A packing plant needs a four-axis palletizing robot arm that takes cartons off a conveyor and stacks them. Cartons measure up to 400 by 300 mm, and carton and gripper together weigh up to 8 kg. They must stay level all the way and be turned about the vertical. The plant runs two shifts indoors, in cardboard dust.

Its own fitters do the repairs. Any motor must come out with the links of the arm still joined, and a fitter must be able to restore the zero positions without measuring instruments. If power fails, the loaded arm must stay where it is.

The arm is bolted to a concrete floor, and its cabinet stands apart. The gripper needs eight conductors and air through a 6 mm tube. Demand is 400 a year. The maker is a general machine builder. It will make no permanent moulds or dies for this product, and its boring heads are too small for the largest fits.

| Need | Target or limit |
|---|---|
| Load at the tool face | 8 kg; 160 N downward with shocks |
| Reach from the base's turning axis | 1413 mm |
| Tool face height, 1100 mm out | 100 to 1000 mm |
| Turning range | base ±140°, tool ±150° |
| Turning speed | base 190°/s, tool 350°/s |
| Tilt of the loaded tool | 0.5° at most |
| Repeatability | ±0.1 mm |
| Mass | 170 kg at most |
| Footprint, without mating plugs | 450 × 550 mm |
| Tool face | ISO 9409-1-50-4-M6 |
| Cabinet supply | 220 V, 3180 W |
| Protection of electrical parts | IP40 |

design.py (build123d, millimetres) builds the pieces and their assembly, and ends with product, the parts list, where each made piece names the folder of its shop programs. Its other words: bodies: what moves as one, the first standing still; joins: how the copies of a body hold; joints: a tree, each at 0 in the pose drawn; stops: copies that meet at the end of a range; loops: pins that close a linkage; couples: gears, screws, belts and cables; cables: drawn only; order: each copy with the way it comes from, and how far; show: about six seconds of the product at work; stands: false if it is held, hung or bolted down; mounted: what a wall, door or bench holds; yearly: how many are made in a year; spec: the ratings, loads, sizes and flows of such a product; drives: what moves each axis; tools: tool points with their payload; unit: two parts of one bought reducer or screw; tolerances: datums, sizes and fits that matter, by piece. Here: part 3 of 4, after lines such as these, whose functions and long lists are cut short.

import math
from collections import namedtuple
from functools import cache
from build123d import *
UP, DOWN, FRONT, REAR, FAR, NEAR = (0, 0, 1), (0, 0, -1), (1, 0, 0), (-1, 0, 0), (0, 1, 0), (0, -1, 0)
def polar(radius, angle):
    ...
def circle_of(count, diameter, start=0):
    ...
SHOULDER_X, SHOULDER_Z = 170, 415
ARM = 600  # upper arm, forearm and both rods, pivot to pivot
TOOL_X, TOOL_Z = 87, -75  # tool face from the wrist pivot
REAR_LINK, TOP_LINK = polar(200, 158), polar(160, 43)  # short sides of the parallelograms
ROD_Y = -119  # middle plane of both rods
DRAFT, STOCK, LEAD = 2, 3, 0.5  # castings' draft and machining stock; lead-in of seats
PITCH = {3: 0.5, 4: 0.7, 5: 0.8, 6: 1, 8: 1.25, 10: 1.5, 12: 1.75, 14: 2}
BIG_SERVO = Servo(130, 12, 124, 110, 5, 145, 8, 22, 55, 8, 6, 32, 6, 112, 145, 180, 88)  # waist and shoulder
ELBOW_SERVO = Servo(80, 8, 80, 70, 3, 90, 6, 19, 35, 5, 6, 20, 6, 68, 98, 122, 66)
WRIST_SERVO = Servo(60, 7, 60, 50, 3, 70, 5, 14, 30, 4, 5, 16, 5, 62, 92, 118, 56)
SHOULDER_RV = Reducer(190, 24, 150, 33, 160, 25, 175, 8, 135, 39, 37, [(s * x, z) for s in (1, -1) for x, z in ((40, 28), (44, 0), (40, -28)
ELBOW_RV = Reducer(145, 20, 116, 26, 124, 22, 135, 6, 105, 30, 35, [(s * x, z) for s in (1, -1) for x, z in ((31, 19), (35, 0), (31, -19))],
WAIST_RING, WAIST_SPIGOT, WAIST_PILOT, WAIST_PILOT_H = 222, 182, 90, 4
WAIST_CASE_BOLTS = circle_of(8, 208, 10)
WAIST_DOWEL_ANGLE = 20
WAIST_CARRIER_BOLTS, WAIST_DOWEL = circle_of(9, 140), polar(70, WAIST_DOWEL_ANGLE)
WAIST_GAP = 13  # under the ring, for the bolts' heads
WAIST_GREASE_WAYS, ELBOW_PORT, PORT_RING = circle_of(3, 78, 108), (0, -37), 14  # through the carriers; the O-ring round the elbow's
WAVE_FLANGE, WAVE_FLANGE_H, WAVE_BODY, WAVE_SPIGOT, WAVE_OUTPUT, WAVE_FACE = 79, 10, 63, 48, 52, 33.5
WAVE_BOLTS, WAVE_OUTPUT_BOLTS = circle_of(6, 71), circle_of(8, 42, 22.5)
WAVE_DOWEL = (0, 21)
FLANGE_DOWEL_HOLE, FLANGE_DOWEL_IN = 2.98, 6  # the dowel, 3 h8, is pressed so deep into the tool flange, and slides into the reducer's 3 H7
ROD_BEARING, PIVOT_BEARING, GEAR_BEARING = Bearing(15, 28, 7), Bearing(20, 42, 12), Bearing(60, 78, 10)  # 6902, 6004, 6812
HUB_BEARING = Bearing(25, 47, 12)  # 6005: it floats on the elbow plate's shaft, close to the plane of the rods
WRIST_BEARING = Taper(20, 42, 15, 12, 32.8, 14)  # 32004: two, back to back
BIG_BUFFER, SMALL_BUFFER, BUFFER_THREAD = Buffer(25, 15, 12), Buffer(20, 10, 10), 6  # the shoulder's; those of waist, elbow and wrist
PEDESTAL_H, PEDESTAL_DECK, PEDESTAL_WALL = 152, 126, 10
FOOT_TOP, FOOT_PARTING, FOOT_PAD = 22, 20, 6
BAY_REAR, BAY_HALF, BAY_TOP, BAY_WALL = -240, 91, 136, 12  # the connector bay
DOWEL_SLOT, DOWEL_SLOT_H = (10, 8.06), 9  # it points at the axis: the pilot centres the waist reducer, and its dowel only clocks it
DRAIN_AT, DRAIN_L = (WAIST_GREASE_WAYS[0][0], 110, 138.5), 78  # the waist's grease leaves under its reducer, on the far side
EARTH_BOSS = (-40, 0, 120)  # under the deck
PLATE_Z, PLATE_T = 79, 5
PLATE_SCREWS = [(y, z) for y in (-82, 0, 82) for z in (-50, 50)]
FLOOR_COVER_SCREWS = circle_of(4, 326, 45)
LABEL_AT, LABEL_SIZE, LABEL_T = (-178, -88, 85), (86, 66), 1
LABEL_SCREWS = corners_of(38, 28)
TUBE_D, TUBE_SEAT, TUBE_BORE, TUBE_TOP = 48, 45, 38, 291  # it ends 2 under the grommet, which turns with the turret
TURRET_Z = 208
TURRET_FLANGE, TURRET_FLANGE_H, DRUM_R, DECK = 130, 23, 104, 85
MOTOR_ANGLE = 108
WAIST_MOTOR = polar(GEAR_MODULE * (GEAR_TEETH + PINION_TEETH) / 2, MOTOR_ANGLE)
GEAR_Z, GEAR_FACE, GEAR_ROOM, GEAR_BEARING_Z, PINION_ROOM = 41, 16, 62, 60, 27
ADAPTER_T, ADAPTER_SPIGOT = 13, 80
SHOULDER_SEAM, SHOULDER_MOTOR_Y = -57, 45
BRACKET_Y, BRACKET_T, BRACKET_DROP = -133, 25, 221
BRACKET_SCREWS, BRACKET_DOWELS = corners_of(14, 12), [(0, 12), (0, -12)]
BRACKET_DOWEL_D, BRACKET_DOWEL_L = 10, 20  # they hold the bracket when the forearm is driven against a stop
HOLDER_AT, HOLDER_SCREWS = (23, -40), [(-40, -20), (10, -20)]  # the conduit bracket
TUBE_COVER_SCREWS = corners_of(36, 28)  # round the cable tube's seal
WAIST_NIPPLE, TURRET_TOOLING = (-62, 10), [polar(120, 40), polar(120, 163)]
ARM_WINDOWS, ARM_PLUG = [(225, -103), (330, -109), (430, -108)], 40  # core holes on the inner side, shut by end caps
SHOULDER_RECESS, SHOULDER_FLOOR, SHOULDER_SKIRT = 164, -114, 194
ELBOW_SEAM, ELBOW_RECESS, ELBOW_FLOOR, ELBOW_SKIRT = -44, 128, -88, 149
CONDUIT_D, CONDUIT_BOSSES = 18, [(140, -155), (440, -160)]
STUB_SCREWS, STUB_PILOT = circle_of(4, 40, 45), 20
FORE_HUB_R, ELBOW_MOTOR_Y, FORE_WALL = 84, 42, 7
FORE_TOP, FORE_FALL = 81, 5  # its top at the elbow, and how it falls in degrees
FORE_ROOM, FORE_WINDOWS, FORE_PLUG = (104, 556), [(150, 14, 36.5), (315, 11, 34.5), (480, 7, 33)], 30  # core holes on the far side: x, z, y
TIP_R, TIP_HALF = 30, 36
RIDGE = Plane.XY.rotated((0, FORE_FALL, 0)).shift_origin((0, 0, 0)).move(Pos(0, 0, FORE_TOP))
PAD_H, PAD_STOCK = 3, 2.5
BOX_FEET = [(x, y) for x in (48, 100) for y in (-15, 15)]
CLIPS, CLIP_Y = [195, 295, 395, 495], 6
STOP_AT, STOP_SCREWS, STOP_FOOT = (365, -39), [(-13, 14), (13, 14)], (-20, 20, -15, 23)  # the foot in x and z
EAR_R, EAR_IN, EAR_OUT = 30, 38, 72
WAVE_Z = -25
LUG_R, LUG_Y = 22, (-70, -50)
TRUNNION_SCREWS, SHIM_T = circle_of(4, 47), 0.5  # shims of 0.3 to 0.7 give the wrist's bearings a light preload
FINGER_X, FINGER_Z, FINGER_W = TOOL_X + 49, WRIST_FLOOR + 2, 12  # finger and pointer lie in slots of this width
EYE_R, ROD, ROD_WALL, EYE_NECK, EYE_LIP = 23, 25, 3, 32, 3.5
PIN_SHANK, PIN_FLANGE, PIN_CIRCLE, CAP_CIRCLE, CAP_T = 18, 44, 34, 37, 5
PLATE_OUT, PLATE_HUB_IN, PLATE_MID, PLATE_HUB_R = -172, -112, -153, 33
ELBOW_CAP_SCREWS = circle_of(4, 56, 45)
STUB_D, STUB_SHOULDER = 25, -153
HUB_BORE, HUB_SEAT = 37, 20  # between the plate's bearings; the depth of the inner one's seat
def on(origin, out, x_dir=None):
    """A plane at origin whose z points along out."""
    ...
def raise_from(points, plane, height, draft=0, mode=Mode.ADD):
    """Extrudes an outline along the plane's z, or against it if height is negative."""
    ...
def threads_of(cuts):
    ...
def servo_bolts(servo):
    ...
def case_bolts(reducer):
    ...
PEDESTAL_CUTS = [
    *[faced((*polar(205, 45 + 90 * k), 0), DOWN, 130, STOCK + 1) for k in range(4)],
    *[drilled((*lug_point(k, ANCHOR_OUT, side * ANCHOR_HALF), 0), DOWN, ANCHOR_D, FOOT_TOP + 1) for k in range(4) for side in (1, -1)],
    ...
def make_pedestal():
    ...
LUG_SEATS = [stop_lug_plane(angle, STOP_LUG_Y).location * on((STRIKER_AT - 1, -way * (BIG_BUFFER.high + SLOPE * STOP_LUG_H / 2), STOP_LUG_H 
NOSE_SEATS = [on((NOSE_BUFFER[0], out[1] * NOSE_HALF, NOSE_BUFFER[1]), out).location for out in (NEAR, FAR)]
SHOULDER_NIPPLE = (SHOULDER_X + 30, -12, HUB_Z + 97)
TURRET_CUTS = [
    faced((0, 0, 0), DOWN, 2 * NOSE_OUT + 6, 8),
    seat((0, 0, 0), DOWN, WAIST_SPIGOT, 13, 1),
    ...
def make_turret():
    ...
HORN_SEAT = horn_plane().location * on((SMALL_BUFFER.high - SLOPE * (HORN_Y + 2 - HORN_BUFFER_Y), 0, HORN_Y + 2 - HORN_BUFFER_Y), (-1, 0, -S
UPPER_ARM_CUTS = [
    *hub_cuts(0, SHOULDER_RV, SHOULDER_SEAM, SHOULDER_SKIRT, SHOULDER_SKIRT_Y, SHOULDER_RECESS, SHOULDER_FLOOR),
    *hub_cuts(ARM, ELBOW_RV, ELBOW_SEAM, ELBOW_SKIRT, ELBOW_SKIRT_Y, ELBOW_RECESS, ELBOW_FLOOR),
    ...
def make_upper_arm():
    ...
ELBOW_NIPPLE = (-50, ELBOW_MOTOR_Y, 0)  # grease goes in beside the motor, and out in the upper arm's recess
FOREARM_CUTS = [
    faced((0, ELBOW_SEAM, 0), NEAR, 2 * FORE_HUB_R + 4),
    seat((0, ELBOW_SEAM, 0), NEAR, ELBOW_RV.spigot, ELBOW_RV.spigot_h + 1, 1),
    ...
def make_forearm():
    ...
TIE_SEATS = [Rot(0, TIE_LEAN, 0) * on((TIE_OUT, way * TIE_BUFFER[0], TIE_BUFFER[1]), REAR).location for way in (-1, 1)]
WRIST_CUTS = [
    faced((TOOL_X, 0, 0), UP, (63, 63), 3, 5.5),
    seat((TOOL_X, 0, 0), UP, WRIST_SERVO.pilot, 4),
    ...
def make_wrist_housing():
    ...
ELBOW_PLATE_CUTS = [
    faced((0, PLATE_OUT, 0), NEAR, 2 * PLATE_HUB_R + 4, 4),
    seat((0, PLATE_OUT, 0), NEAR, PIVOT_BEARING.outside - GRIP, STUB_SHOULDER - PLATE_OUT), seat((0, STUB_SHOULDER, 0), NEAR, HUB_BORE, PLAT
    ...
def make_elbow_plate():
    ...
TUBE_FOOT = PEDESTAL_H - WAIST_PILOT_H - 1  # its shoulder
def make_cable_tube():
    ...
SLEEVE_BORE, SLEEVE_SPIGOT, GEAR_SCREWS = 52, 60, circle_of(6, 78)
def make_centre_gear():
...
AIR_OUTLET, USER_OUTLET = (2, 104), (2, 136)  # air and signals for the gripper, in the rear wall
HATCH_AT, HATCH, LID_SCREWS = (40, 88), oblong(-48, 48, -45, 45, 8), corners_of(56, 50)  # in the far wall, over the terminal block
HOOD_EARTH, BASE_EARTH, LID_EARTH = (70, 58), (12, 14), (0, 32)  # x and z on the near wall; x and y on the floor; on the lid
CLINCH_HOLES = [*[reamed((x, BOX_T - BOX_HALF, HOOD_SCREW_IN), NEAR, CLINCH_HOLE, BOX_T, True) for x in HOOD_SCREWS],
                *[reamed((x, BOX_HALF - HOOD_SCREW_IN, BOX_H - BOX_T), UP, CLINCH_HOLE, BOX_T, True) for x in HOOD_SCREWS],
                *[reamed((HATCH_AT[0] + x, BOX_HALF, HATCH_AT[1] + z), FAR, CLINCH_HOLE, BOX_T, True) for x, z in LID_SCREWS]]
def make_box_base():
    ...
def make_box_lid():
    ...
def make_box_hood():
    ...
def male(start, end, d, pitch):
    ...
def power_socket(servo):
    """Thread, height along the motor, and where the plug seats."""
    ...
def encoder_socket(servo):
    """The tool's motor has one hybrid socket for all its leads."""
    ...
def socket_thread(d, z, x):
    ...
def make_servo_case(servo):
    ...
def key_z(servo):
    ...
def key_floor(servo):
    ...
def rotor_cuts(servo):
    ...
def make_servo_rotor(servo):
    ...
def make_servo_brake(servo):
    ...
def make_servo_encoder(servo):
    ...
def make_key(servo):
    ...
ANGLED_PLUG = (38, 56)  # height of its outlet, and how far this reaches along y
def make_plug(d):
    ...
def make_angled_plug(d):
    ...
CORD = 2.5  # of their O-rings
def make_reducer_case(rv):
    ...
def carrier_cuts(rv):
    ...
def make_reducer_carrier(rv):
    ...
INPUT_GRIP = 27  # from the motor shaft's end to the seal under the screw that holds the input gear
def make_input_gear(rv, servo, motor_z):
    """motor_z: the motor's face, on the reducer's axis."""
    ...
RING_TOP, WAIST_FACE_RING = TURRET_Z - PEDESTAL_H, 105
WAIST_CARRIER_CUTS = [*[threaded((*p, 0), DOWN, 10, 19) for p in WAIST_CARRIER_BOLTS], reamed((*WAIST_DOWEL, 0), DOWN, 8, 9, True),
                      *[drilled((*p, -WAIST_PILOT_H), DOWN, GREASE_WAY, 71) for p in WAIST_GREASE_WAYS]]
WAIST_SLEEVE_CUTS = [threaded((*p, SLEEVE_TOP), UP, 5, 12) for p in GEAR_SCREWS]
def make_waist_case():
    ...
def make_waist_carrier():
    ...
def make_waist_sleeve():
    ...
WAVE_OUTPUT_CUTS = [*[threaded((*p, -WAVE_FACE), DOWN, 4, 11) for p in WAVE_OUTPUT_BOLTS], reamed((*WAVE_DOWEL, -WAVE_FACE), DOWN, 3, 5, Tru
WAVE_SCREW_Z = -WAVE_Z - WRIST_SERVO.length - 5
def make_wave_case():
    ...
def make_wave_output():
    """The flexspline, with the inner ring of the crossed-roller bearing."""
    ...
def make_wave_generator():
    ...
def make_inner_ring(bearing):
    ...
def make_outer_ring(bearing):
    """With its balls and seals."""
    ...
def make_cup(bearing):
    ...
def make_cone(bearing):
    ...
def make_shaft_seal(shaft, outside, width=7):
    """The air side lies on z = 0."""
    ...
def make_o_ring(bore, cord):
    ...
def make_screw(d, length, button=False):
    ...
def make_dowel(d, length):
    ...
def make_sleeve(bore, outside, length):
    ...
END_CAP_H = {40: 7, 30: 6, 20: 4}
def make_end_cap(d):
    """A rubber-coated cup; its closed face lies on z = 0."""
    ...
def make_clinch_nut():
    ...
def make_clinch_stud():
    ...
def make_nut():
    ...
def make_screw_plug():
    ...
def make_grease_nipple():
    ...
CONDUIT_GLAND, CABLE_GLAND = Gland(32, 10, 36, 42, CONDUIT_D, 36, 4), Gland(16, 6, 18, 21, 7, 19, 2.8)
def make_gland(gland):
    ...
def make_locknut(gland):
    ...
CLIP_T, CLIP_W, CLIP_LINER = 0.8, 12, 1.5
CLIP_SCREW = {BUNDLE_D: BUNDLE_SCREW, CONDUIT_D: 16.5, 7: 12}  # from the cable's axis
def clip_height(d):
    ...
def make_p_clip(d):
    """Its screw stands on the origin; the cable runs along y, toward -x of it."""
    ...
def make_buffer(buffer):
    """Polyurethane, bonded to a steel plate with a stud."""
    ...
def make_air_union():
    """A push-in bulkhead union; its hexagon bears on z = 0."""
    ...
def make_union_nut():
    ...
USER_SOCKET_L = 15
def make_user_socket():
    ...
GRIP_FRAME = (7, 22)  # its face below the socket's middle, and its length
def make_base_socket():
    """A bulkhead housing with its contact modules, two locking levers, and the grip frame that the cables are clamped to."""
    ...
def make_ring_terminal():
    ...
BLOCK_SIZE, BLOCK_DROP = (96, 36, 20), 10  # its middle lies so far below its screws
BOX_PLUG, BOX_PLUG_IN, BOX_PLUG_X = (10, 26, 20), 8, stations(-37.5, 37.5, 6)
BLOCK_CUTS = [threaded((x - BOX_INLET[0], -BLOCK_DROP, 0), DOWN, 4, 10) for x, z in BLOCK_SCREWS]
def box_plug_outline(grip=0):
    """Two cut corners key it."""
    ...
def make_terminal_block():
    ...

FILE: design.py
def make_box_plug():
    with BuildPart() as plug:
        raise_from(box_plug_outline(), Plane.XY, BOX_PLUG[2])
        chamfer(plug.edges().group_by(Axis.Z)[0], LEAD)
    return plug.part


# ================================================================ where things are, in the zero pose
SHOULDER = Vector(SHOULDER_X, 0, SHOULDER_Z)
ELBOW = SHOULDER + (0, 0, ARM)
WRIST = ELBOW + (ARM, 0, 0)
TOOL = WRIST + (TOOL_X, 0, TOOL_Z)
BRACKET_PIN, REAR_PIN = (joint + (REAR_LINK[0], 0, REAR_LINK[1]) for joint in (SHOULDER, ELBOW))
FRONT_PIN, WRIST_PIN = (joint + (TOP_LINK[0], 0, TOP_LINK[1]) for joint in (ELBOW, WRIST))
TURRET = Vector(0, 0, TURRET_Z)


def at(origin, out=UP, x_dir=None):
    return on(origin, out, x_dir).location


def side(joint, y, out=NEAR, x_dir=None):
    """On a level axis, at this y."""
    return at(joint + (0, y, 0), out, x_dir)

def each(frame, points, z=0):
    return [frame * Pos(x, y, z) for x, y in points]


FLIP = Rot(180, 0, 0)
PEDESTAL_TOP = Pos(0, 0, PEDESTAL_H)
PLATE = at((BAY_REAR, 0, PLATE_Z), REAR, NEAR)
BOARD = PLATE * Pos(0, BOARD_Y, PLATE_T - STANDOFF) * FLIP
EARTH = PLATE * Pos(*EARTH_AT) * FLIP * Rot(0, 0, 180)
LABEL = at(LABEL_AT, NEAR)
MESHED = Rot(0, 0, MOTOR_ANGLE)
GEAR = Pos(TURRET + (0, 0, GEAR_Z)) * MESHED
ADAPTER_AT = Pos(TURRET + (*WAIST_MOTOR, DECK))
PINION_AT = Pos(TURRET + (*WAIST_MOTOR, PINION_Z)) * MESHED
HOLDER = Pos(TURRET + (*HOLDER_AT, DECK))
TUBE_COVER_AT = Pos(TURRET + (0, 0, DECK))
WAIST_SERVO_AT = at(TURRET + (*WAIST_MOTOR, DECK + ADAPTER_T), DOWN, REAR)
WAIST_ROTOR_AT = at(TURRET + (*WAIST_MOTOR, DECK + ADAPTER_T), DOWN, (*polar(1, MOTOR_ANGLE), 0))
SHOULDER_SERVO_AT, SHOULDER_RV_AT = side(SHOULDER, SHOULDER_MOTOR_Y, NEAR, REAR), side(SHOULDER, SHOULDER_SEAM)
ELBOW_SERVO_AT, ELBOW_RV_AT = side(ELBOW, ELBOW_MOTOR_Y, NEAR, DOWN), side(ELBOW, ELBOW_SEAM)
WRIST_SERVO_AT, WAVE_AT = at(WRIST + (TOOL_X, 0, 0), DOWN, REAR), Pos(WRIST + (TOOL_X, 0, WAVE_Z))
RIDGE_AT = Pos(ELBOW) * RIDGE.location
BOX = RIDGE_AT * Pos(0, 0, PAD_H + SPACER)
STOP = Pos(ELBOW + (*STOP_AT, 0))
BRACKET = side(BRACKET_PIN, BRACKET_Y)
POINTER_AT = at(TOOL + (FLANGE_FLAT, 0, POINTER_Z), FRONT)
FINGER_AT = at(WRIST + (FINGER_X, 0, FINGER_Z), DOWN)
# each eye on its lip's face, with x along the rod: rear rod below and above, top rod behind and in front
EYES = [side(BRACKET_PIN, ROD_Y - ROD / 2, FAR, UP), side(REAR_PIN, ROD_Y - ROD / 2, FAR, DOWN), side(FRONT_PIN, ROD_Y - ROD / 2, FAR, FRONT), side(WRIST_PIN, ROD_Y + ROD / 2, NEAR, REAR)]
EYE_BEARINGS = [eye * Pos(0, 0, EYE_LIP + k * ROD_BEARING.width) for eye in EYES for k in range(2)]
EYE_WASHERS = [eye * Pos(0, 0, EYE_LIP + 2 * ROD_BEARING.width) for eye in EYES]
EYE_CAPS = [eye * Pos(0, 0, ROD) for eye in EYES]
PINS = [side(BRACKET_PIN, BRACKET_Y - BRACKET_T), *[side(pin, PLATE_OUT) * Rot(0, 0, 45) for pin in (REAR_PIN, FRONT_PIN)]]
TRUNNIONS = [side(WRIST, out[1] * (EAR_OUT + SHIM_T), out) for out in (NEAR, FAR)]
PIVOT_BEARING_AT, HUB_BEARING_AT = side(ELBOW, STUB_SHOULDER), side(ELBOW, PLATE_HUB_IN - HUB_SEAT, FAR)
WRIST_BEARINGS = [side(WRIST, out[1] * TIP_BEARING_Y, out) for out in (NEAR, FAR)]
END_WASHERS = [PINION_AT * FLIP, side(ELBOW, STUB_SHOULDER - PIVOT_BEARING.width)]
CONDUIT_CLIPS = [side(SHOULDER + (0, 0, along), y) for along, y in CONDUIT_BOSSES]
CABLE_CLIPS = [RIDGE_AT * Pos(x, CLIP_Y, PAD_H) * Rot(0, 0, 90) for x in CLIPS]
CONDUIT_GLANDS = [(HOLDER * at((0, -HOLDER_T, HOLDER_GLAND), NEAR), HOLDER_T), (BOX * at((BOX_INLET[0], -BOX_HALF, BOX_INLET[1]), NEAR), BOX_T)]
CABLE_GLANDS = [BOX * at((BOX_X[1], *WRIST_OUTLET), FRONT), *[BOX * at((BOX_X[0], *p), REAR) for p in ELBOW_OUTLETS]]
BLOCK = BOX * at((BOX_INLET[0], BOX_T - BOX_HALF, BLOCK_SCREWS[0][1] - BLOCK_DROP), FAR)
BOX_PLUGS = [BLOCK * Pos(x, 0, BLOCK_SIZE[2] - BOX_PLUG_IN) for x in BOX_PLUG_X]
LID = BOX * at((HATCH_AT[0], BOX_HALF, HATCH_AT[1]), FAR)
EARTH_STUDS = [BOX * Pos(*BASE_EARTH) * Rot(0, 0, -90), BOX * at((HOOD_EARTH[0], -BOX_HALF, HOOD_EARTH[1]), FAR, UP), LID * at((*LID_EARTH, BOX_T), DOWN, FAR)]
EARTHS = [EARTH, *[stud * Pos(0, 0, BOX_T) for stud in EARTH_STUDS], at(EARTH_BOSS, DOWN, NEAR)]  # connector plate; the box's base, hood and lid; pedestal
AIR_UNIONS = [(PLATE * Pos(*AIR_INLET, PLATE_T) * Rot(0, 0, 90), PLATE_T), (BOX * at((BOX_X[0], *AIR_OUTLET), REAR), BOX_T)]
USER_SOCKET = BOX * at((BOX_X[0], *USER_OUTLET), REAR)
BUNDLE_POST = HOLDER * at(BUNDLE_HOLE.at, FAR)
FLOOR_COVER_AT = at((0, 0, FOOT_PAD), DOWN)
GREASE_PLUGS = [at(DRAIN_AT, FAR), side(SHOULDER, SHOULDER_FLOOR), side(ELBOW, ELBOW_FLOOR) * Pos(*ELBOW_PORT)]
LUG_PADS = [Pos(TURRET) * place for place in LUG_SEATS]
BUFFERS = [*[Pos(TURRET) * place for place in NOSE_SEATS], Pos(SHOULDER) * HORN_SEAT, *[Pos(WRIST) * place for place in TIE_SEATS]]
WRIST_ENCODER_AT = WRIST_SERVO_AT * Rot(0, 0, 70)  # its socket looks past the forearm's far side, and clears the motor's screws
SERVOS = [(WAIST_SERVO_AT, BIG_SERVO), (SHOULDER_SERVO_AT, BIG_SERVO), (ELBOW_SERVO_AT, ELBOW_SERVO), (WRIST_ENCODER_AT, WRIST_SERVO)]
POWER_PLUGS, ENCODER_PLUGS = ([frame * at((socket(servo)[2], 0, socket(servo)[1]), FRONT) for frame, servo in SERVOS] for socket in (power_socket, encoder_socket))
POWER_PLUGS[0] *= Rot(0, 0, 90)  # both angled plugs point to the near side


def key_at(frame, servo):
    return frame * at((key_floor(servo), 0, key_z(servo)), FRONT, UP)


def motor_bolts_at(frame, servo):
    return each(frame * FLIP, servo_bolts(servo), servo.flange)


if __name__ == "__main__":
    big_case, big_rotor, big_brake, big_encoder, big_key = (make(BIG_SERVO) for make in (make_servo_case, make_servo_rotor, make_servo_brake, make_servo_encoder, make_key))
    rod_inner, rod_outer, wrist_cone, wrist_cup = make_inner_ring(ROD_BEARING), make_outer_ring(ROD_BEARING), make_cone(WRIST_BEARING), make_cup(WRIST_BEARING)
    eye, tube, rod_cap, plate_pin, trunnion, bolt_seat, end_washer = make_rod_eye(), make_rod_tube(), make_rod_cap(), make_plate_pin(), make_trunnion(), make_bolt_seat(), make_end_washer()
    dowel, bracket_dowel, washer, spacer, standoff = make_dowel(8, 16), make_dowel(BRACKET_DOWEL_D, BRACKET_DOWEL_L), make_sleeve(6.4, 18, 1.6), make_sleeve(5.3, 10, SPACER), make_sleeve(3, 4.2, STANDOFF)
    nipple, screw_plug, power_plug, small_plug, wrist_seal = make_grease_nipple(), make_screw_plug(), make_angled_plug(23), make_plug(12), make_shaft_seal(STUB_D, WRIST_BEARING.outside)
    conduit_gland, conduit_nut, cable_gland, cable_nut = (make(size) for size in (CONDUIT_GLAND, CABLE_GLAND) for make in (make_gland, make_locknut))
    conduit_clip, cable_clip, small_cap, shim, lug_pad = make_p_clip(CONDUIT_D), make_p_clip(7), make_end_cap(20), make_trunnion_shim(), make_buffer(BIG_BUFFER)
    clinch_nut, stud, nut, lug, lock_washer, plug_washer = make_clinch_nut(), make_clinch_stud(), make_nut(), make_ring_terminal(), make_sleeve(5.3, 10, 0.6), make_sleeve(10.2, 13.5, 1)
    buffer, bonded_seal, elbow_seat, union, union_nut, box_plug = make_buffer(SMALL_BUFFER), make_sleeve(6.7, 11, 1), make_elbow_bolt_seat(), make_air_union(), make_union_nut(), make_box_plug()
    assembly = Compound(children=[
        Pos(0, 0, 0) * make_pedestal(),  # Pedestal-1
        Pos(0, 0, TUBE_FOOT) * make_cable_tube(),  # Cable tube-1
        FLOOR_COVER_AT * make_floor_cover(),  # Floor cover-1
        *[place * make_screw(5, 10, True) for place in each(FLOOR_COVER_AT, FLOOR_COVER_SCREWS, FLOOR_COVER_T)],  # Floor cover screw
        LABEL * make_rating_plate(),  # Rating plate-1
        *[place * make_screw(3, 6, True) for place in each(LABEL, LABEL_SCREWS, LABEL_T)],  # Rating plate screw
        PLATE * make_connector_plate(),  # Connector plate-1
        *[place * make_screw(5, 12) for place in each(PLATE, PLATE_SCREWS, PLATE_T)],  # Connector plate screw
        PLATE * Pos(0, SOCKET_Y, PLATE_T) * make_base_socket(),  # Base socket-1
        *[place * make_screw(4, 8) for place in each(PLATE * Pos(0, SOCKET_Y), SOCKET_SCREWS, PLATE_T + 4)],  # Socket screw
        *[place * standoff for place in each(BOARD, BOARD_SCREWS, -STANDOFF)],  # Board standoff
        BOARD * make_battery_board(),  # Battery board-1
        *[place * make_screw(3, 6, True) for place in each(BOARD, BOARD_SCREWS, BOARD_T)],  # Board screw
        *[place * lug for place in EARTHS],  # Earth terminal
        *[place * Pos(0, 0, 0.8) * lock_washer for place in EARTHS],  # Earth lock washer
        *[place * Pos(0, 0, 1.4) * make_screw(5, 8) for place in (EARTHS[0], EARTHS[-1])],  # Earth screw
        *[place * union for place, wall in AIR_UNIONS],  # Air union
        *[place * Pos(0, 0, -wall) * union_nut for place, wall in AIR_UNIONS],  # Union nut
        PEDESTAL_TOP * make_waist_carrier(),  # Waist reducer carrier-1
        PEDESTAL_TOP * make_waist_case(),  # Waist reducer case-1
        PEDESTAL_TOP * MESHED * make_waist_sleeve(),  # Waist reducer input-1
        PEDESTAL_TOP * Pos(0, 0, 0.3 * CORD) * make_o_ring(WAIST_FACE_RING, CORD),  # Waist carrier O-ring-1
        PEDESTAL_TOP * Pos(0, 0, RING_TOP + 6) * make_o_ring(WAIST_SPIGOT - 4, CORD),  # Waist case O-ring-1
        *[place * make_screw(10, 40) for place in [at((*p, PEDESTAL_DECK), DOWN) for p in WAIST_CARRIER_BOLTS]],  # Waist carrier bolt
        *[place * make_screw(8, 55) for place in [at((*p, PEDESTAL_H + WAIST_GAP), DOWN) for p in WAIST_CASE_BOLTS]],  # Waist case bolt
        PEDESTAL_TOP * Pos(*WAIST_DOWEL, -8) * dowel,  # Carrier dowel-1
        Pos(TURRET) * make_turret(),  # Turret-1
        GEAR * make_centre_gear(),  # Centre gear-1
        *[place * make_screw(5, 20) for place in each(GEAR, GEAR_SCREWS, GEAR_FACE - 5.5)],  # Centre gear screw
        Pos(TURRET + (0, 0, GEAR_BEARING_Z)) * make_inner_ring(GEAR_BEARING),  # Gear bearing inner ring-1
        Pos(TURRET + (0, 0, GEAR_BEARING_Z)) * make_outer_ring(GEAR_BEARING),  # Gear bearing outer ring-1
        at(TURRET + (0, 0, DECK - 0.5), DOWN) * make_shaft_seal(TUBE_SEAT, 62, 8),  # Cable tube seal-1
        TUBE_COVER_AT * make_tube_grommet(),  # Tube grommet-1
        TUBE_COVER_AT * Pos(0, 0, TUBE_GROMMET_T) * make_tube_cover(),  # Tube cover-1
        *[place * make_screw(4, 12, True) for place in each(TUBE_COVER_AT, TUBE_COVER_SCREWS, TUBE_GROMMET_T + TUBE_COVER_T)],  # Tube cover screw
        ADAPTER_AT * make_motor_adapter(),  # Motor adapter-1
        ADAPTER_AT * Pos(0, 0, 0.3 * CORD) * make_o_ring(ADAPTER_RING, CORD),  # Adapter O-ring-1
        ADAPTER_AT * FLIP * make_shaft_seal(PINION_HUB, 62),  # Pinion seal-1
        PINION_AT * make_waist_pinion(),  # Waist pinion-1
        PINION_AT * Pos(0, 0, LEAD - PINION_CUP) * FLIP * make_end_cap(PINION_CAP),  # Pinion cap-1
        *[place * end_washer for place in END_WASHERS],  # End washer
        *[place * Pos(0, 0, END_WASHER_T) * make_screw(6, 16, True) for place in END_WASHERS],  # End screw
        *[place * big_case for place in (WAIST_SERVO_AT, SHOULDER_SERVO_AT)],  # Main servo stator
        *[place * big_rotor for place in (WAIST_ROTOR_AT, SHOULDER_SERVO_AT)],  # Main servo rotor
        *[place * big_brake for place in (WAIST_SERVO_AT, SHOULDER_SERVO_AT)],  # Main servo brake
        *[place * big_encoder for place in (WAIST_SERVO_AT, SHOULDER_SERVO_AT)],  # Main servo encoder
        *[key_at(place, BIG_SERVO) * big_key for place in (WAIST_ROTOR_AT, SHOULDER_SERVO_AT)],  # Main servo key
        *[place * make_screw(8, 35) for place in motor_bolts_at(WAIST_SERVO_AT, BIG_SERVO)],  # Waist motor bolt
        *[place * make_screw(8, 25) for place in motor_bolts_at(SHOULDER_SERVO_AT, BIG_SERVO)],  # Shoulder motor bolt
        *[place * power_plug for place in POWER_PLUGS[:2]],  # Power plug
        *[place * small_plug for place in ENCODER_PLUGS[:3]],  # Encoder plug
        POWER_PLUGS[2] * make_plug(17),  # Elbow power plug-1
        ENCODER_PLUGS[3] * make_plug(17),  # Wrist hybrid plug-1
        HOLDER * make_conduit_bracket(),  # Conduit bracket-1
        *[place * make_screw(6, 12) for place in each(HOLDER, HOLDER_SCREWS, HOLDER_T)],  # Conduit bracket screw
        *[place * conduit_gland for place, wall in CONDUIT_GLANDS],  # Conduit fitting
        *[place * Pos(0, 0, -wall) * conduit_nut for place, wall in CONDUIT_GLANDS],  # Conduit locknut
        *[place * nipple for place in (Pos(TURRET + (*WAIST_NIPPLE, DECK)), Pos(TURRET + SHOULDER_NIPPLE), at(ELBOW + ELBOW_NIPPLE, FAR))],  # Grease nipple
        *[place * plug_washer for place in GREASE_PLUGS],  # Plug washer
        *[place * Pos(0, 0, 1) * screw_plug for place in GREASE_PLUGS],  # Grease plug
        *[place * lug_pad for place in LUG_PADS],  # Lug pad
        *[place * buffer for place in BUFFERS],  # Stop buffer
        BUNDLE_POST * make_sleeve(5.3, 10, BUNDLE_SPACER),  # Harness spacer-1
        BUNDLE_POST * Pos(0, 0, BUNDLE_SPACER) * make_p_clip(BUNDLE_D),  # Harness clip-1
        BUNDLE_POST * Pos(0, 0, -HOLDER_T) * FLIP * make_screw(5, 35),  # Harness screw-1
        BUNDLE_POST * Pos(0, 0, BUNDLE_SPACER + 2 * CLIP_T) * nut,  # Harness nut-1
        SHOULDER_RV_AT * make_reducer_case(SHOULDER_RV),  # Shoulder reducer case-1
        SHOULDER_RV_AT * make_reducer_carrier(SHOULDER_RV),  # Shoulder reducer carrier-1
        side(SHOULDER, SHOULDER_SEAM, NEAR, REAR) * make_input_gear(SHOULDER_RV, BIG_SERVO, SHOULDER_SEAM - SHOULDER_MOTOR_Y),  # Shoulder reducer input-1
        SHOULDER_RV_AT * Pos(0, 0, -6) * make_o_ring(SHOULDER_RV.spigot - 4, CORD),  # Shoulder case O-ring-1
        SHOULDER_RV_AT * Pos(0, 0, SHOULDER_RV.face - 0.3 * CORD) * make_o_ring(SHOULDER_RV.seal, CORD),  # Shoulder carrier O-ring-1
        side(SHOULDER, SHOULDER_MOTOR_Y - 12) * make_shaft_seal(SHOULDER_RV.hub, 52),  # Shoulder input seal-1
        *[place * make_screw(8, 40) for place in each(SHOULDER_RV_AT, case_bolts(SHOULDER_RV), SHOULDER_RV.thick)],  # Shoulder case bolt
        *[frame * Pos(0, 0, servo.length + INPUT_GRIP) * bonded_seal for frame, servo in SERVOS[1:3]],  # Input gear seal
        *[frame * Pos(0, 0, servo.length + INPUT_GRIP + 1) * make_screw(6, 40) for frame, servo in SERVOS[1:3]],  # Input gear screw
        *[frame * Pos(*rv.dowel, rv.face - 8) * dowel for frame, rv in ((SHOULDER_RV_AT, SHOULDER_RV), (ELBOW_RV_AT, ELBOW_RV))],  # Carrier dowel
        Pos(SHOULDER) * make_upper_arm(),  # Upper arm-1
        *[side(SHOULDER + (0, 0, along), y, FAR) * make_end_cap(ARM_PLUG) for along, y in ARM_WINDOWS],  # Upper arm core plug
        *[side(SHOULDER, SHOULDER_FLOOR) * Rot(0, 0, turn) * bolt_seat for turn in (0, 180)],  # Bolt seat
        *[place * make_screw(14, 40) for place in each(side(SHOULDER, SHOULDER_FLOOR), SHOULDER_RV.pattern, BOLT_SEAT_T)],  # Shoulder bolt
        *[side(ELBOW, ELBOW_FLOOR) * Rot(0, 0, turn) * elbow_seat for turn in (0, 180)],  # Elbow bolt seat
        *[place * make_screw(10, 35) for place in each(side(ELBOW, ELBOW_FLOOR), ELBOW_RV.pattern, BOLT_SEAT_T)],  # Elbow bolt
        *[place * small_cap for place in (side(ELBOW, ELBOW_FLOOR + 7), WAVE_AT * Pos(0, 0, 0.5 - WAVE_FACE) * FLIP)],  # End cap
        *[place * conduit_clip for place in CONDUIT_CLIPS],  # Conduit clip
        *[place * cable_clip for place in CABLE_CLIPS],  # Cable clip
        *[place * Pos(0, 0, 2 * CLIP_T) * make_screw(5, 10, True) for place in CONDUIT_CLIPS + CABLE_CLIPS],  # Clip screw
        Pos(ELBOW) * make_forearm(),  # Forearm-1
        *[side(ELBOW + (x, 0, z), y, FAR) * make_end_cap(FORE_PLUG) for x, z, y in FORE_WINDOWS],  # Forearm core plug
        ELBOW_RV_AT * make_reducer_case(ELBOW_RV),  # Elbow reducer case-1
        ELBOW_RV_AT * make_reducer_carrier(ELBOW_RV),  # Elbow reducer carrier-1
        side(ELBOW, ELBOW_SEAM, NEAR, DOWN) * make_input_gear(ELBOW_RV, ELBOW_SERVO, ELBOW_SEAM - ELBOW_MOTOR_Y),  # Elbow reducer input-1
        ELBOW_RV_AT * Pos(0, 0, -6) * make_o_ring(ELBOW_RV.spigot - 4, CORD),  # Elbow case O-ring-1
        ELBOW_RV_AT * Pos(0, 0, ELBOW_RV.face - 0.3 * CORD) * make_o_ring(ELBOW_RV.seal, CORD),  # Elbow carrier O-ring-1
        ELBOW_RV_AT * Pos(*ELBOW_PORT, ELBOW_RV.face - 0.3 * CORD) * make_o_ring(PORT_RING, CORD),  # Elbow port O-ring-1
        side(ELBOW, ELBOW_MOTOR_Y - 9) * make_shaft_seal(ELBOW_RV.hub, 47),  # Elbow input seal-1
        *[place * make_screw(6, 35) for place in each(ELBOW_RV_AT, case_bolts(ELBOW_RV), ELBOW_RV.thick)],  # Elbow case bolt
        ELBOW_SERVO_AT * make_servo_case(ELBOW_SERVO),  # Elbow servo stator-1
        ELBOW_SERVO_AT * make_servo_rotor(ELBOW_SERVO),  # Elbow servo rotor-1
        ELBOW_SERVO_AT * make_servo_brake(ELBOW_SERVO),  # Elbow servo brake-1
        ELBOW_SERVO_AT * make_servo_encoder(ELBOW_SERVO),  # Elbow servo encoder-1
        key_at(ELBOW_SERVO_AT, ELBOW_SERVO) * make_key(ELBOW_SERVO),  # Elbow servo key-1
        *[place * make_screw(6, 20) for place in motor_bolts_at(ELBOW_SERVO_AT, ELBOW_SERVO)],  # Elbow motor bolt
        STOP * make_rod_stop(),  # Rod stop-1
        STOP * Pos(0, STOP_PAD[1] / 2 - STOP_REACH, STOP_TOP) * make_stop_pad(),  # Stop pad-1
        *[place * make_screw(6, 20) for place in each(STOP * at((0, -STOP_FOOT_T, 0), NEAR), STOP_SCREWS)],  # Rod stop screw
        *[place * spacer for place in each(BOX, BOX_FEET, -SPACER)],  # Box spacer
        BOX * make_box_base(),  # Box base-1
        *[place * make_screw(5, 20) for place in each(BOX, BOX_FEET, BOX_T)],  # Box screw
        BOX * make_box_hood(),  # Box hood-1
        *[BOX * at((x, -BOX_HALF, HOOD_SCREW_IN), NEAR) * make_screw(4, 6, True) for x in HOOD_SCREWS],  # Hood screw
        *[BOX * Pos(x, BOX_HALF - HOOD_SCREW_IN, BOX_H) * make_screw(4, 6, True) for x in HOOD_SCREWS],  # Hood screw
        *[BOX * at(hole.at, hole.out) * FLIP * Pos(0, 0, BOX_T) * clinch_nut for hole in CLINCH_HOLES],  # Clinch nut
        LID * make_box_lid(),  # Box lid-1
        *[place * make_screw(4, 6, True) for place in each(LID, LID_SCREWS, BOX_T)],  # Lid screw
        *[place * stud for place in EARTH_STUDS],  # Earth stud
        *[place * Pos(0, 0, 1.4) * nut for place in EARTHS[1:-1]],  # Earth nut
        BLOCK * make_terminal_block(),  # Terminal block-1
        *[place * box_plug for place in BOX_PLUGS],  # Box plug
        *[BOX * at((x, -BOX_HALF, z), NEAR) * make_screw(4, 10, True) for x, z in BLOCK_SCREWS],  # Terminal block screw
        *[place * cable_gland for place in CABLE_GLANDS],  # Cable gland
        USER_SOCKET * make_user_socket(),  # User socket-1
        *[place * Pos(0, 0, -BOX_T) * cable_nut for place in CABLE_GLANDS + [USER_SOCKET]],  # Gland locknut
        side(ELBOW, ELBOW_FLOOR) * make_stub_shaft(),  # Stub shaft-1
        *[place * make_screw(5, 20) for place in each(side(ELBOW, ELBOW_FLOOR), STUB_SCREWS, STUB_FLANGE_T)],  # Stub screw
        Pos(ELBOW) * make_elbow_plate(),  # Elbow plate-1
        side(ELBOW, PLATE_HUB_IN - LEAD) * make_shaft_seal(STUB_D, HUB_BEARING.outside),  # Elbow plate seal-1
        HUB_BEARING_AT * make_inner_ring(HUB_BEARING),  # Hub bearing inner ring-1
        HUB_BEARING_AT * make_outer_ring(HUB_BEARING),  # Hub bearing outer ring-1
        PIVOT_BEARING_AT * make_inner_ring(PIVOT_BEARING),  # Pivot bearing inner ring-1
        PIVOT_BEARING_AT * make_outer_ring(PIVOT_BEARING),  # Pivot bearing outer ring-1
        side(ELBOW, PLATE_OUT) * make_elbow_cap(),  # Elbow cap-1
        *[place * make_screw(4, 12, True) for place in each(side(ELBOW, PLATE_OUT), ELBOW_CAP_SCREWS, CAP_T)],  # Elbow cap screw
        BRACKET * make_rod_bracket(),  # Rod bracket-1
        *[place * make_screw(8, 30) for place in each(BRACKET * Pos(0, -BRACKET_DROP), BRACKET_SCREWS, BRACKET_T - 7.5)],  # Bracket bolt
        *[place * bracket_dowel for place in each(BRACKET * Pos(0, -BRACKET_DROP), BRACKET_DOWELS, -BRACKET_DOWEL_L / 2)],  # Bracket dowel
        PINS[0] * make_bracket_pin(),  # Bracket pin-1
        *[place * plate_pin for place in PINS[1:]],  # Plate pin
        *[place * make_screw(4, 12, True) for pin in PINS for place in each(pin, circle_of(4, PIN_CIRCLE), CAP_T)],  # Pin screw
        *[EYES[k] * Pos(0, 0, ROD / 2) * tube for k in (0, 2)],  # Rod tube
        *[place * eye for place in EYES],  # Rod eye
        *[place * rod_inner for place in EYE_BEARINGS],  # Rod bearing inner ring
        *[place * rod_outer for place in EYE_BEARINGS],  # Rod bearing outer ring
        *[place * washer for place in EYE_WASHERS],  # Pin washer
        *[place * Pos(0, 0, 1.6) * make_screw(6, 12, True) for place in EYE_WASHERS],  # Pin end screw
        *[place * rod_cap for place in EYE_CAPS],  # Rod cap
        *[place * make_screw(4, 12, True) for cap in EYE_CAPS for place in each(cap, circle_of(4, CAP_CIRCLE), CAP_T)],  # Rod cap screw
        Pos(WRIST) * make_wrist_housing(),  # Wrist housing-1
        *[place * trunnion for place in TRUNNIONS],  # Trunnion
        *[place * FLIP * shim for place in TRUNNIONS],  # Trunnion shim
        *[place * make_screw(4, 12, True) for frame in TRUNNIONS for place in each(frame, TRUNNION_SCREWS, CAP_T)],  # Trunnion screw
        *[place * wrist_cone for place in WRIST_BEARINGS],  # Wrist bearing inner ring
        *[place * wrist_cup for place in WRIST_BEARINGS],  # Wrist bearing outer ring
        *[side(WRIST, -out[1] * (TIP_HALF - LEAD), out) * wrist_seal for out in (FAR, NEAR)],  # Wrist seal
        side(WRIST_PIN, LUG_Y[0], FAR) * make_wrist_stud(),  # Wrist stud-1
        side(WRIST_PIN, LUG_Y[1], FAR) * make_sleeve(8.4, 24, 2),  # Stud washer-1
        side(WRIST_PIN, LUG_Y[1] + 2, FAR) * make_screw(8, 25),  # Stud bolt-1
        WAVE_AT * make_wave_case(),  # Tool reducer case-1
        WAVE_AT * make_wave_output(),  # Tool reducer flexspline-1
        WAVE_AT * Rot(0, 0, 180) * make_wave_generator(),  # Tool reducer wave generator-1
        WAVE_AT * Pos(0, 0, 3.5) * make_o_ring(45.6, 1.5),  # Tool reducer O-ring-1
        *[place * make_screw(4, 20) for place in each(WAVE_AT * FLIP, WAVE_BOLTS, WAVE_FLANGE_H)],  # Tool reducer screw
        WAVE_AT * Pos(0, 0, WAVE_SCREW_Z) * FLIP * make_screw(5, 16),  # Wave generator screw-1
        WRIST_SERVO_AT * make_servo_case(WRIST_SERVO),  # Tool servo stator-1
        WRIST_SERVO_AT * make_servo_rotor(WRIST_SERVO),  # Tool servo rotor-1
        WRIST_SERVO_AT * make_servo_brake(WRIST_SERVO),  # Tool servo brake-1
        WRIST_ENCODER_AT * make_servo_encoder(WRIST_SERVO),  # Tool servo encoder-1
        key_at(WRIST_SERVO_AT, WRIST_SERVO) * make_key(WRIST_SERVO),  # Tool servo key-1
        *[place * make_screw(5, 16) for place in motor_bolts_at(WRIST_SERVO_AT, WRIST_SERVO)],  # Tool motor screw
        Pos(TOOL) * make_tool_flange(),  # Tool flange-1

        WAVE_AT * Pos(*WAVE_DOWEL, -WAVE_FACE - FLANGE_DOWEL_IN) * make_dowel(3, 10),  # Flange dowel-1
        *[place * make_screw(4, 20) for place in each(Pos(TOOL) * FLIP, WAVE_OUTPUT_BOLTS, -5)],  # Flange screw
        FINGER_AT * make_zero_finger(),  # Zero finger-1
        FINGER_AT * Pos(0, 0, FINGER_H) * make_screw(4, 45),  # Finger screw-1
        POINTER_AT * make_zero_pointer(),  # Zero pointer-1
        POINTER_AT * Pos(0, 0, POINTER_T) * make_screw(4, 16, True),  # Pointer screw-1
    ])

# ================================================================ product
RED, BLACK, YELLOW, BLACKENED, ANODISED = "#ee2629 paint", "#29292b paint", "#d8c21c rubber", "blackened steel", "black anodised"


def made(name, material, finish, cuts=()):
    return {name: {"folder": name.lower().replace(" ", "_"), "material": material, "finish": finish, **({"threads": threads_of(cuts)} if threads_of(cuts) else {})}}


def bought(sold_as, material, finish, grams, threads=()):
    return {"bought": sold_as, "material": material, "finish": finish, "grams": grams, **({"threads": list(threads)} if threads else {})}


def servo_pieces(name, sold_as, servo, grams):
    power = [] if servo is WRIST_SERVO else [socket_thread(*power_socket(servo))]
    return {f"{name} servo stator": bought(sold_as, "aluminium", BLACK, 0.56 * grams, power), f"{name} servo rotor": bought(sold_as, "steel", "bright steel", 0.22 * grams, threads_of(rotor_cuts(servo))),
            f"{name} servo brake": bought(sold_as, "steel", BLACK, 0.18 * grams), f"{name} servo encoder": bought(sold_as, "aluminium", BLACK, 0.04 * grams, [socket_thread(*encoder_socket(servo))]),
            f"{name} servo key": bought(f"parallel key DIN6885 A {servo.key} x {servo.key} x {servo.key_l}, steel C45", "steel C45", "bright steel", round(servo.key ** 2 * servo.key_l * 0.0075, 1))}


def reducer_pieces(name, sold_as, grams, carrier_cuts, input_cuts=()):
    return {f"{name} reducer case": bought(sold_as, "steel", "bright steel", grams[0]), f"{name} reducer carrier": bought(sold_as, "steel", BLACKENED, grams[1], threads_of(carrier_cuts)),
            f"{name} reducer input": bought(sold_as, "steel", "ground steel", grams[2], threads_of(input_cuts))}


def seal(shaft, outside, width, grams):
    return bought(f"rotary shaft seal {shaft} x {outside} x {width}, type A, nbr", "rubber", "black rubber", grams)


def end_cap(d, grams):
    return bought(f"end cap VK {d} x {END_CAP_H[d]}, steel cup coated with nbr", "rubber", "black rubber", grams)


def stop_buffer(buffer, finish, grams):
    sold_as = f"polyurethane stop buffer {buffer.d} x {buffer.high}, 92 Shore A, bonded to a steel plate with a stud M{BUFFER_THREAD} x {buffer.stud}"
    return bought(sold_as, "rubber", finish, grams, [male((0, 0, 0), (0, 0, -buffer.stud), BUFFER_THREAD, PITCH[BUFFER_THREAD])])


def female(d, pitch, start, end):
    return [{"male": False, "d": d, "pitch": pitch, "from": [0, 0, start], "to": [0, 0, end]}]


def n(name, *numbers):
    return [f"{name}-{k}" for k in numbers or (1,)]


def run(name, last, first=1):
    return n(name, *range(first, last + 1))


def put(copies, way=UP, travel=60):
    return {"put": copies if isinstance(copies, list) else [copies], "from": list(way), "travel": travel}


def first(*copies):
    return {"put": list(copies)}


def stretched_on(copy):
    return {"put": [copy], "in_place": "opened"}


def group(name, *steps):
    return {"group": name, "steps": list(steps)}


def servo_parts(name, k=1):
    return [f"{name} servo {part}-{k}" for part in ("stator", "brake", "encoder", "rotor")]


def reducer_parts(name):
    return [f"{name} reducer {part}-1" for part in ("case", "carrier", "input")]


def input_gear_steps(name, k):
    """Keyed and screwed to the motor's shaft on the bench, where the keyway can be seen."""
    return [put(f"{name} reducer input-1", NEAR, 70), put(f"Input gear seal-{k}", NEAR), put(f"Input gear screw-{k}", NEAR, 90)]


def rings(name, *numbers):
    return n(f"{name} bearing inner ring", *numbers) + n(f"{name} bearing outer ring", *numbers)


def rod_copies(k):
    eyes = (2 * k - 1, 2 * k)
    return [f"Rod tube-{k}", *n("Rod eye", *eyes), *n("Rod cap", *eyes), *run("Rod bearing outer ring", 4 * k, 4 * k - 3), *run("Rod cap screw", 8 * k, 8 * k - 7)]


def pin_copies(k):
    """What stays with the pin in eye k."""
    return [*n("Rod bearing inner ring", 2 * k - 1, 2 * k), f"Pin washer-{k}", f"Pin end screw-{k}"]


def rod_steps(k, along, ways):
    return group(f"rod {k}", first(f"Rod tube-{k}"), put(f"Rod eye-{2 * k - 1}", -Vector(along)), put(f"Rod eye-{2 * k}", along),
                 *[put(rings("Rod", 4 * k - 3 + j), ways[j // 2], 40) for j in range(4)])


def close_eye(k, way):
    return [put(f"Pin washer-{k}", way, 30), put(f"Pin end screw-{k}", way, 30), put(f"Rod cap-{k}", way, 30), put(run("Rod cap screw", 4 * k, 4 * k - 3), way, 30)]


def earthed(k, way):
    """On stud k of the box."""
    return [put(name, way, 30) for name in (f"Earth terminal-{k + 1}", f"Earth lock washer-{k + 1}", f"Earth nut-{k}")]


def earth_screwed(k, screw, way):
    return [put(name, way, 30) for name in (f"Earth terminal-{k}", f"Earth lock washer-{k}", f"Earth screw-{screw}")]


def hinge(name, on_body, moves, origin, axis=NEAR, **more):
    return {"name": name, "type": "hinge", "on": on_body, "moves": moves, "at": list(origin), "axis": list(axis), **more}


def way_of(frame):
    return list(Plane(frame).z_dir)


def spot(body, frame, z=0, way=1):
    """A cable's point on a frame's z, running with it or against it."""
    return [body, list((frame * Pos(0, 0, z)).position), list(Plane(frame).z_dir * way)]


def via(body, point, way=None):
    return [body, list(point)] + ([list(Vector(way).normalized())] if way else [])


def in_box(point, way=None):
    return via("forearm", (BOX * Pos(point)).position, way and Vector(way).rotate(Axis.Y, FORE_FALL))


def in_clip(body, frame, d, way):
    return via(body, (frame * Pos(-CLIP_SCREW[d], 0, clip_height(d))).position, way)


def cable(d, *points, finish="black rubber"):
    return {"d": d, "finish": finish, "through": [p for part in points for p in (part if isinstance(part[0], list) else [part])]}


def up_the_waist(x, y, start_y):
    """From the base socket's back, in a bow that lets the connector plate be drawn out, and up the cable tube through the clip."""
    level, back = PLATE_Z + SOCKET_Y, BAY_REAR - PLATE_T + 24
    return [via("base", (back, start_y, level), FRONT), via("base", (back + GRIP_FRAME[1], start_y, level), FRONT), via("base", (-105, y - 45, level - 10 - x), FRONT),
            via("base", (x, y, PEDESTAL_DECK), UP), via("turret", (x, y, TURRET_Z + DECK + BUNDLE_Z + CLIP_W / 2), UP)]


TRUNK_D = 13
# Both bows stand well out: the lower is 378 long, of which the shoulder's lean takes 330, and the upper passes 11 outside the elbow plate's pins.
CONDUIT = [spot("turret", CONDUIT_GLANDS[0][0], CONDUIT_GLAND.height), via("upper arm", (130, -241, 425), (0.85, 0, 0.53)), via("upper arm", (171, -210, 471), (0.16, 0.74, 0.65)),
           *[in_clip("upper arm", clip, CONDUIT_D, UP) for clip in CONDUIT_CLIPS], via("upper arm", (188, -224, 1020), (0.15, -0.18, 1)), via("forearm", (224, -214, 1182), (0.15, 0.45, 0.9)),
           spot("forearm", CONDUIT_GLANDS[1][0], CONDUIT_GLAND.height, -1)]


def lug_end(body, frame):
    return [body, list((frame * Pos(0, 17.8, 2.5)).position), list(Plane(frame).y_dir)]


def angled_end(frame):
    return spot("turret", frame * at((0, 0, ANGLED_PLUG[0]), FAR), ANGLED_PLUG[1], -1)


def box_plug_end(k, way=1, y=0):
    return spot("forearm", BOX_PLUGS[k - 1] * Pos(0, y), BOX_PLUG[2], way)


def out_of_conduit(d, *points):
    return cable(d, CONDUIT[-1], spot("forearm", CONDUIT_GLANDS[1][0], -12, -1), *points)


SCREWS = {"Rating plate screw": "ISO7380 M3x6", "Connector plate screw": "ISO4762 M5x12", "Socket screw": "ISO4762 M4x8", "Board screw": "ISO7380 M3x6", "Earth screw": "ISO4762 M5x8",
          "Waist carrier bolt": "ISO4762 M10x40", "Waist case bolt": "ISO4762 M8x55", "Centre gear screw": "ISO4762 M5x20", "End screw": "ISO7380 M6x16", "Waist motor bolt": "ISO4762 M8x35",
          "Shoulder motor bolt": "ISO4762 M8x25", "Conduit bracket screw": "ISO4762 M6x12", "Shoulder case bolt": "ISO4762 M8x40", "Input gear screw": "ISO4762 M6x40", "Shoulder bolt": "ISO4762 M14x40",
          "Elbow bolt": "ISO4762 M10x35", "Clip screw": "ISO7380 M5x10", "Elbow case bolt": "ISO4762 M6x35", "Elbow motor bolt": "ISO4762 M6x20", "Rod stop screw": "ISO4762 M6x20", "Box screw": "ISO4762 M5x20",
          "Hood screw": "ISO7380 M4x6", "Lid screw": "ISO7380 M4x6", "Harness screw": "ISO4762 M5x35", "Floor cover screw": "ISO7380 M5x10", "Tube cover screw": "ISO7380 M4x12", "Terminal block screw": "ISO7380 M4x10", "Stub screw": "ISO4762 M5x20", "Elbow cap screw": "ISO7380 M4x12", "Bracket bolt": "ISO4762 M8x30", "Pin screw": "ISO7380 M4x12",
          "Pin end screw": "ISO7380 M6x12", "Rod cap screw": "ISO7380 M4x12", "Trunnion screw": "ISO7380 M4x12", "Stud bolt": "ISO4762 M8x25", "Tool reducer screw": "ISO4762 M4x20",
          "Wave generator screw": "ISO4762 M5x16", "Tool motor screw": "ISO4762 M5x16", "Flange screw": "ISO4762 M4x20", "Finger screw": "ISO4762 M4x45", "Pointer screw": "ISO7380 M4x16"}
TOOL_REDUCER = "strain wave reducer unit, size 17, 80 to 1, 29 N m, with crossed-roller output bearing"
GEAR_BEARING_NAME = "thin section bearing 60 x 78 x 10, radial, clearance C3, 11.4 kN"
WRIST_BEARING_NAME = "taper roller bearing 32004, 20 x 42 x 15"
BOX_UP, BOX_AHEAD = way_of(BOX), list(RIDGE.x_dir)
WAIST_RATIO = 32.54
SLOT_FLANKS = [list(Vector(*WAIST_DOWEL, PEDESTAL_H - DOWEL_SLOT_H / 2) + polar(way * DOWEL_SLOT[1] / 2, WAIST_DOWEL_ANGLE + 90)) for way in (1, -1)]

product = {
    "name": "Four-axis palletizing robot arm, 8 kg, 1413 mm",
    "yearly": 400,
    "pieces": {
        **made("Pedestal", "cast iron", BLACK, PEDESTAL_CUTS), **made("Turret", "cast iron", RED, TURRET_CUTS),
        **made("Upper arm", "aluminium A356", RED, UPPER_ARM_CUTS), **made("Forearm", "aluminium A356", RED, FOREARM_CUTS),
        **made("Wrist housing", "aluminium A356", RED, WRIST_CUTS), **made("Elbow plate", "ductile iron", BLACK, ELBOW_PLATE_CUTS),
        **made("Cable tube", "steel C45", BLACKENED), **made("End washer", "steel C45", BLACKENED),
        # The teeth bear 400 MPa at rated torque and 700 at the peak. They are cut last in tempered steel, so no quench spoils them.
        **made("Centre gear", "alloy steel 42CrMo4", "bright steel"), **made("Waist pinion", "alloy steel 42CrMo4", "bright steel"),
        **made("Bracket pin", "steel C45", BLACKENED, pin_cuts(BRACKET_T)), **made("Plate pin", "steel C45", BLACKENED, pin_cuts(PLATE_GRIP)),
        **made("Wrist stud", "steel C45", BLACKENED, WRIST_STUD_CUTS), **made("Stub shaft", "steel C45", BLACKENED, STUB_SHAFT_CUTS),
        **made("Trunnion", "steel C45", BLACKENED, TRUNNION_CUTS), **made("Tool flange", "steel C45", BLACKENED, TOOL_FLANGE_CUTS),
        **made("Rod cap", "steel C45", BLACKENED), **made("Elbow cap", "steel C45", BLACKENED),
        **made("Motor adapter", "aluminium 6061-T6", ANODISED), **made("Rod stop", "aluminium 6061-T6", ANODISED),
        **made("Zero finger", "aluminium 6061-T6", ANODISED), **made("Zero pointer", "aluminium 6061-T6", ANODISED),
        **made("Rod bracket", "structural steel S355", BLACK, ROD_BRACKET_CUTS), **made("Rod eye", "structural steel S355", BLACK, ROD_EYE_CUTS), **made("Rod tube", "structural steel S355", BLACK),
        **made("Connector plate", "steel DC01", BLACK, CONNECTOR_PLATE_CUTS), **made("Rating plate", "aluminium 5052-H32", "#7d1f23 paint"),
        **made("Bolt seat", "steel C45", BLACKENED), **made("Elbow bolt seat", "steel C45", BLACKENED), **made("Conduit bracket", "steel DC01", "zinc steel"),
        **made("Box base", "steel DC01", BLACK), **made("Box hood", "steel DC01", BLACK), **made("Box lid", "steel DC01", BLACK),
        **made("Tube cover", "steel DC01", BLACK), **made("Tube grommet", "rubber NBR", "black rubber"),
        **made("Floor cover", "steel DC01", BLACK), **made("Trunnion shim", "stainless steel 304", "stainless steel"),
        **made("Stop pad", "rubber NBR", YELLOW), **made("Battery board", "FR4", "green"),
        **servo_pieces("Main", "AC servo motor 130 frame, 220 V 1.5 kW, 4.8 N m, 3000 rpm, with oil seal, 24 V brake of 15 N m, safety-rated serial absolute encoder and thermal protector, which the encoder reads", BIG_SERVO, 8200),
        **servo_pieces("Elbow", "AC servo motor 80 frame, 220 V 750 W, 2.4 N m, 3000 rpm rated, 5500 at most, with oil seal, 24 V brake of 4 N m, safety-rated serial absolute encoder and thermal protector, which the encoder reads", ELBOW_SERVO, 3000),
        **servo_pieces("Tool", "AC servo motor 60 frame, 220 V 200 W, 0.64 N m, 3000 rpm rated, 5500 at most, with oil seal, 24 V brake of 1.3 N m, safety-rated serial absolute encoder and thermal protector, which the encoder reads", WRIST_SERVO, 1250),
        **reducer_pieces("Waist", "hollow cycloidal reducer RV-50C, 32.54 to 1, 490 N m, with main bearings", (5400, 9200, 900), WAIST_CARRIER_CUTS, WAIST_SLEEVE_CUTS),
        **reducer_pieces("Shoulder", "cycloidal reducer RV-40E, 81 to 1, 412 N m, with main bearings", (3200, 6100, 400), carrier_cuts(SHOULDER_RV)),
        **reducer_pieces("Elbow", "cycloidal reducer RV-20E, 121 to 1, 167 N m, with main bearings", (1600, 3100, 220), carrier_cuts(ELBOW_RV)),
        "Tool reducer case": bought(TOOL_REDUCER, "steel", "bright steel", 380), "Tool reducer flexspline": bought(TOOL_REDUCER, "steel", "bright steel", 220, threads_of(WAVE_OUTPUT_CUTS)),
        "Tool reducer wave generator": bought(TOOL_REDUCER, "steel", "ground steel", 80),
        "Gear bearing inner ring": bought(GEAR_BEARING_NAME, "bearing steel", "ground steel", 43), "Gear bearing outer ring": bought(GEAR_BEARING_NAME, "bearing steel", "ground steel", 60),
        "Pivot bearing inner ring": {"bought": "BEARING 6004"}, "Pivot bearing outer ring": {"bought": "BEARING 6004"},
        "Hub bearing inner ring": {"bought": "BEARING 6005"}, "Hub bearing outer ring": {"bought": "BEARING 6005"},
        "Wrist bearing inner ring": bought(WRIST_BEARING_NAME, "bearing steel", "ground steel", 65), "Wrist bearing outer ring": bought(WRIST_BEARING_NAME, "bearing steel", "ground steel", 33),
        "Rod bearing inner ring": {"bought": "BEARING 6902"}, "Rod bearing outer ring": {"bought": "BEARING 6902"},
        "Cable tube seal": seal(45, 62, 8, 24), "Pinion seal": seal(40, 62, 7, 26), "Shoulder input seal": seal(35, 52, 7, 17), "Elbow input seal": seal(30, 47, 7, 15),
        "Elbow plate seal": seal(25, 47, 7, 17), "Wrist seal": seal(25, 42, 7, 13),
        "Waist carrier O-ring": {"bought": "ORING 105x2.5"}, "Waist case O-ring": {"bought": "ORING 178x2.5"}, "Shoulder case O-ring": {"bought": "ORING 156x2.5"},
        "Adapter O-ring": {"bought": "ORING 86x2.5"}, "Shoulder carrier O-ring": {"bought": "ORING 50x2.5"}, "Elbow case O-ring": {"bought": "ORING 120x2.5"}, "Elbow carrier O-ring": {"bought": "ORING 24x2.5"},
        "Elbow port O-ring": {"bought": "ORING 14x2.5"}, "Input gear seal": bought("bonded seal M6, 6.7 x 11 x 1, nitrile, 400 bar", "zinc steel", "zinc steel", 0.35), "Tool reducer O-ring": {"bought": "ORING 45.6x1.5"},
        # The flange's dowel is bought in tolerance h8, the others in m6.
        "Carrier dowel": {"bought": "ISO2338 8x16"}, "Bracket dowel": {"bought": f"ISO2338 {BRACKET_DOWEL_D}x{BRACKET_DOWEL_L}"}, "Flange dowel": {"bought": "ISO2338 3x10"}, "Board standoff": {"bought": "STANDOFF M3x10"},
        "Pin washer": bought("large or penny washer ISO7093 M6, 18 x 1.6, zinc steel", "mild steel", "zinc steel", 2.8),
        "Stud washer": bought("large or penny washer ISO7093 M8, 24 x 2, zinc steel", "mild steel", "zinc steel", 6.2),
        "Box spacer": bought("aluminium round spacer M5 x 10, plain, outside 10", "aluminium", "plain aluminium", 1.5),
        "Grease nipple": bought("cone-head grease nipple, straight, M6 x 1, 7 across flats", "zinc steel", "zinc steel", 3.1, [male((0, 0, 0), (0, 0, -5.5), 6, 1)]),
        "Grease plug": bought("screw plug DIN908 M10x1, steel, hexagon socket 5", "mild steel S235", "zinc steel", 7.3, [male((0, 0, 0), (0, 0, -8), 10, 1)]),
        "Plug washer": bought("copper sealing washer DIN 7603 A, 10 x 13.5 x 1", "copper", "copper", 0.5),
        "Upper arm core plug": end_cap(ARM_PLUG, 11), "Forearm core plug": end_cap(FORE_PLUG, 6), "End cap": end_cap(20, 2.5), "Pinion cap": end_cap(PINION_CAP, 6),
        "Lug pad": stop_buffer(BIG_BUFFER, YELLOW, 18), "Stop buffer": stop_buffer(SMALL_BUFFER, "black rubber", 10),
        "Harness clip": bought("cushioned loop clamp for a 25 mm bundle, DIN 3016, M5", "zinc steel", "zinc steel", 12), "Harness nut": {"bought": "ISO4032 M5"},
        "Harness spacer": bought("aluminium round spacer M5 x 25, plain, outside 10", "aluminium", "plain aluminium", 3.8),
        "Clinch nut": {"bought": "CLINCH M4"}, "Earth stud": {"bought": "STUD M5x10"}, "Earth nut": {"bought": "ISO4032 M5"},
        "Conduit fitting": bought("brass conduit fitting M32 x 1.5, for an 18 mm conduit", "brass", "nickel-plated", 95, [male((0, 0, 0), (0, 0, -CONDUIT_GLAND.thread_l), 32, 1.5)]),
        "Conduit locknut": bought("brass counter nut for conduit fittings, M32 x 1.5", "brass", "nickel-plated", 11, female(32, 1.5, 0, -CONDUIT_GLAND.nut)),
        "Cable gland": bought("brass cable gland M16 x 1.5, cable 5 to 9 mm, IP68", "brass", "nickel-plated", 25, [male((0, 0, 0), (0, 0, -CABLE_GLAND.thread_l), 16, 1.5)]),
        "Gland locknut": bought("brass counter nut for cable glands, M16 x 1.5", "brass", "nickel-plated", 2.6, female(16, 1.5, 0, -CABLE_GLAND.nut)),
        "Conduit clip": bought("cushioned loop clamp for an 18 mm conduit, DIN 3016, M5", "zinc steel", "zinc steel", 9.2),
        "Cable clip": bought("cushioned loop clamp for a 7 mm cable, DIN 3016, M5", "zinc steel", BLACKENED, 5.5),
        "Power plug": bought("keyed servo power plug M23, angled, 6 poles, 630 V 28 A", "zinc", "black plastic", 140, female(23, 1, 0, 7.5)),
        "Encoder plug": bought("keyed encoder plug M12 A, 8 poles, 30 V 2 A", "zinc", "black plastic", 20, female(12, 1, 0, 7.5)),
        "Elbow power plug": bought("keyed power plug M17, 7 poles, 630 V 14 A", "zinc", "black plastic", 45, female(17, 1, 0, 7.5)),
        "Wrist hybrid plug": bought("keyed hybrid plug M17, power, brake and encoder, 12 poles, 630 V 8 A", "zinc", "black plastic", 45, female(17, 1, 0, 7.5)),
        "Base socket": bought("heavy-duty connector, bulkhead housing 16 B with grip frame, keyed, modules of 6 poles 690 V 40 A, 8 poles 400 V 16 A and 36 poles 50 V 4 A, and earth", "aluminium", "grey paint", 380),
        "Terminal block": bought("distribution block with six keyed sockets of 12 poles, 600 V 14 A", "pa6", "grey plastic", 70, threads_of(BLOCK_CUTS)),
        "Box plug": bought("keyed harness plug, 12 poles, 600 V 14 A", "pa6", "white plastic", 7),
        "User socket": bought("keyed panel socket M12 A, 8 poles, 30 V 2 A, with a shank M16 x 1.5", "brass", "nickel-plated", 20, [male((0, 0, 0), (0, 0, -USER_SOCKET_L), 16, 1.5)]),
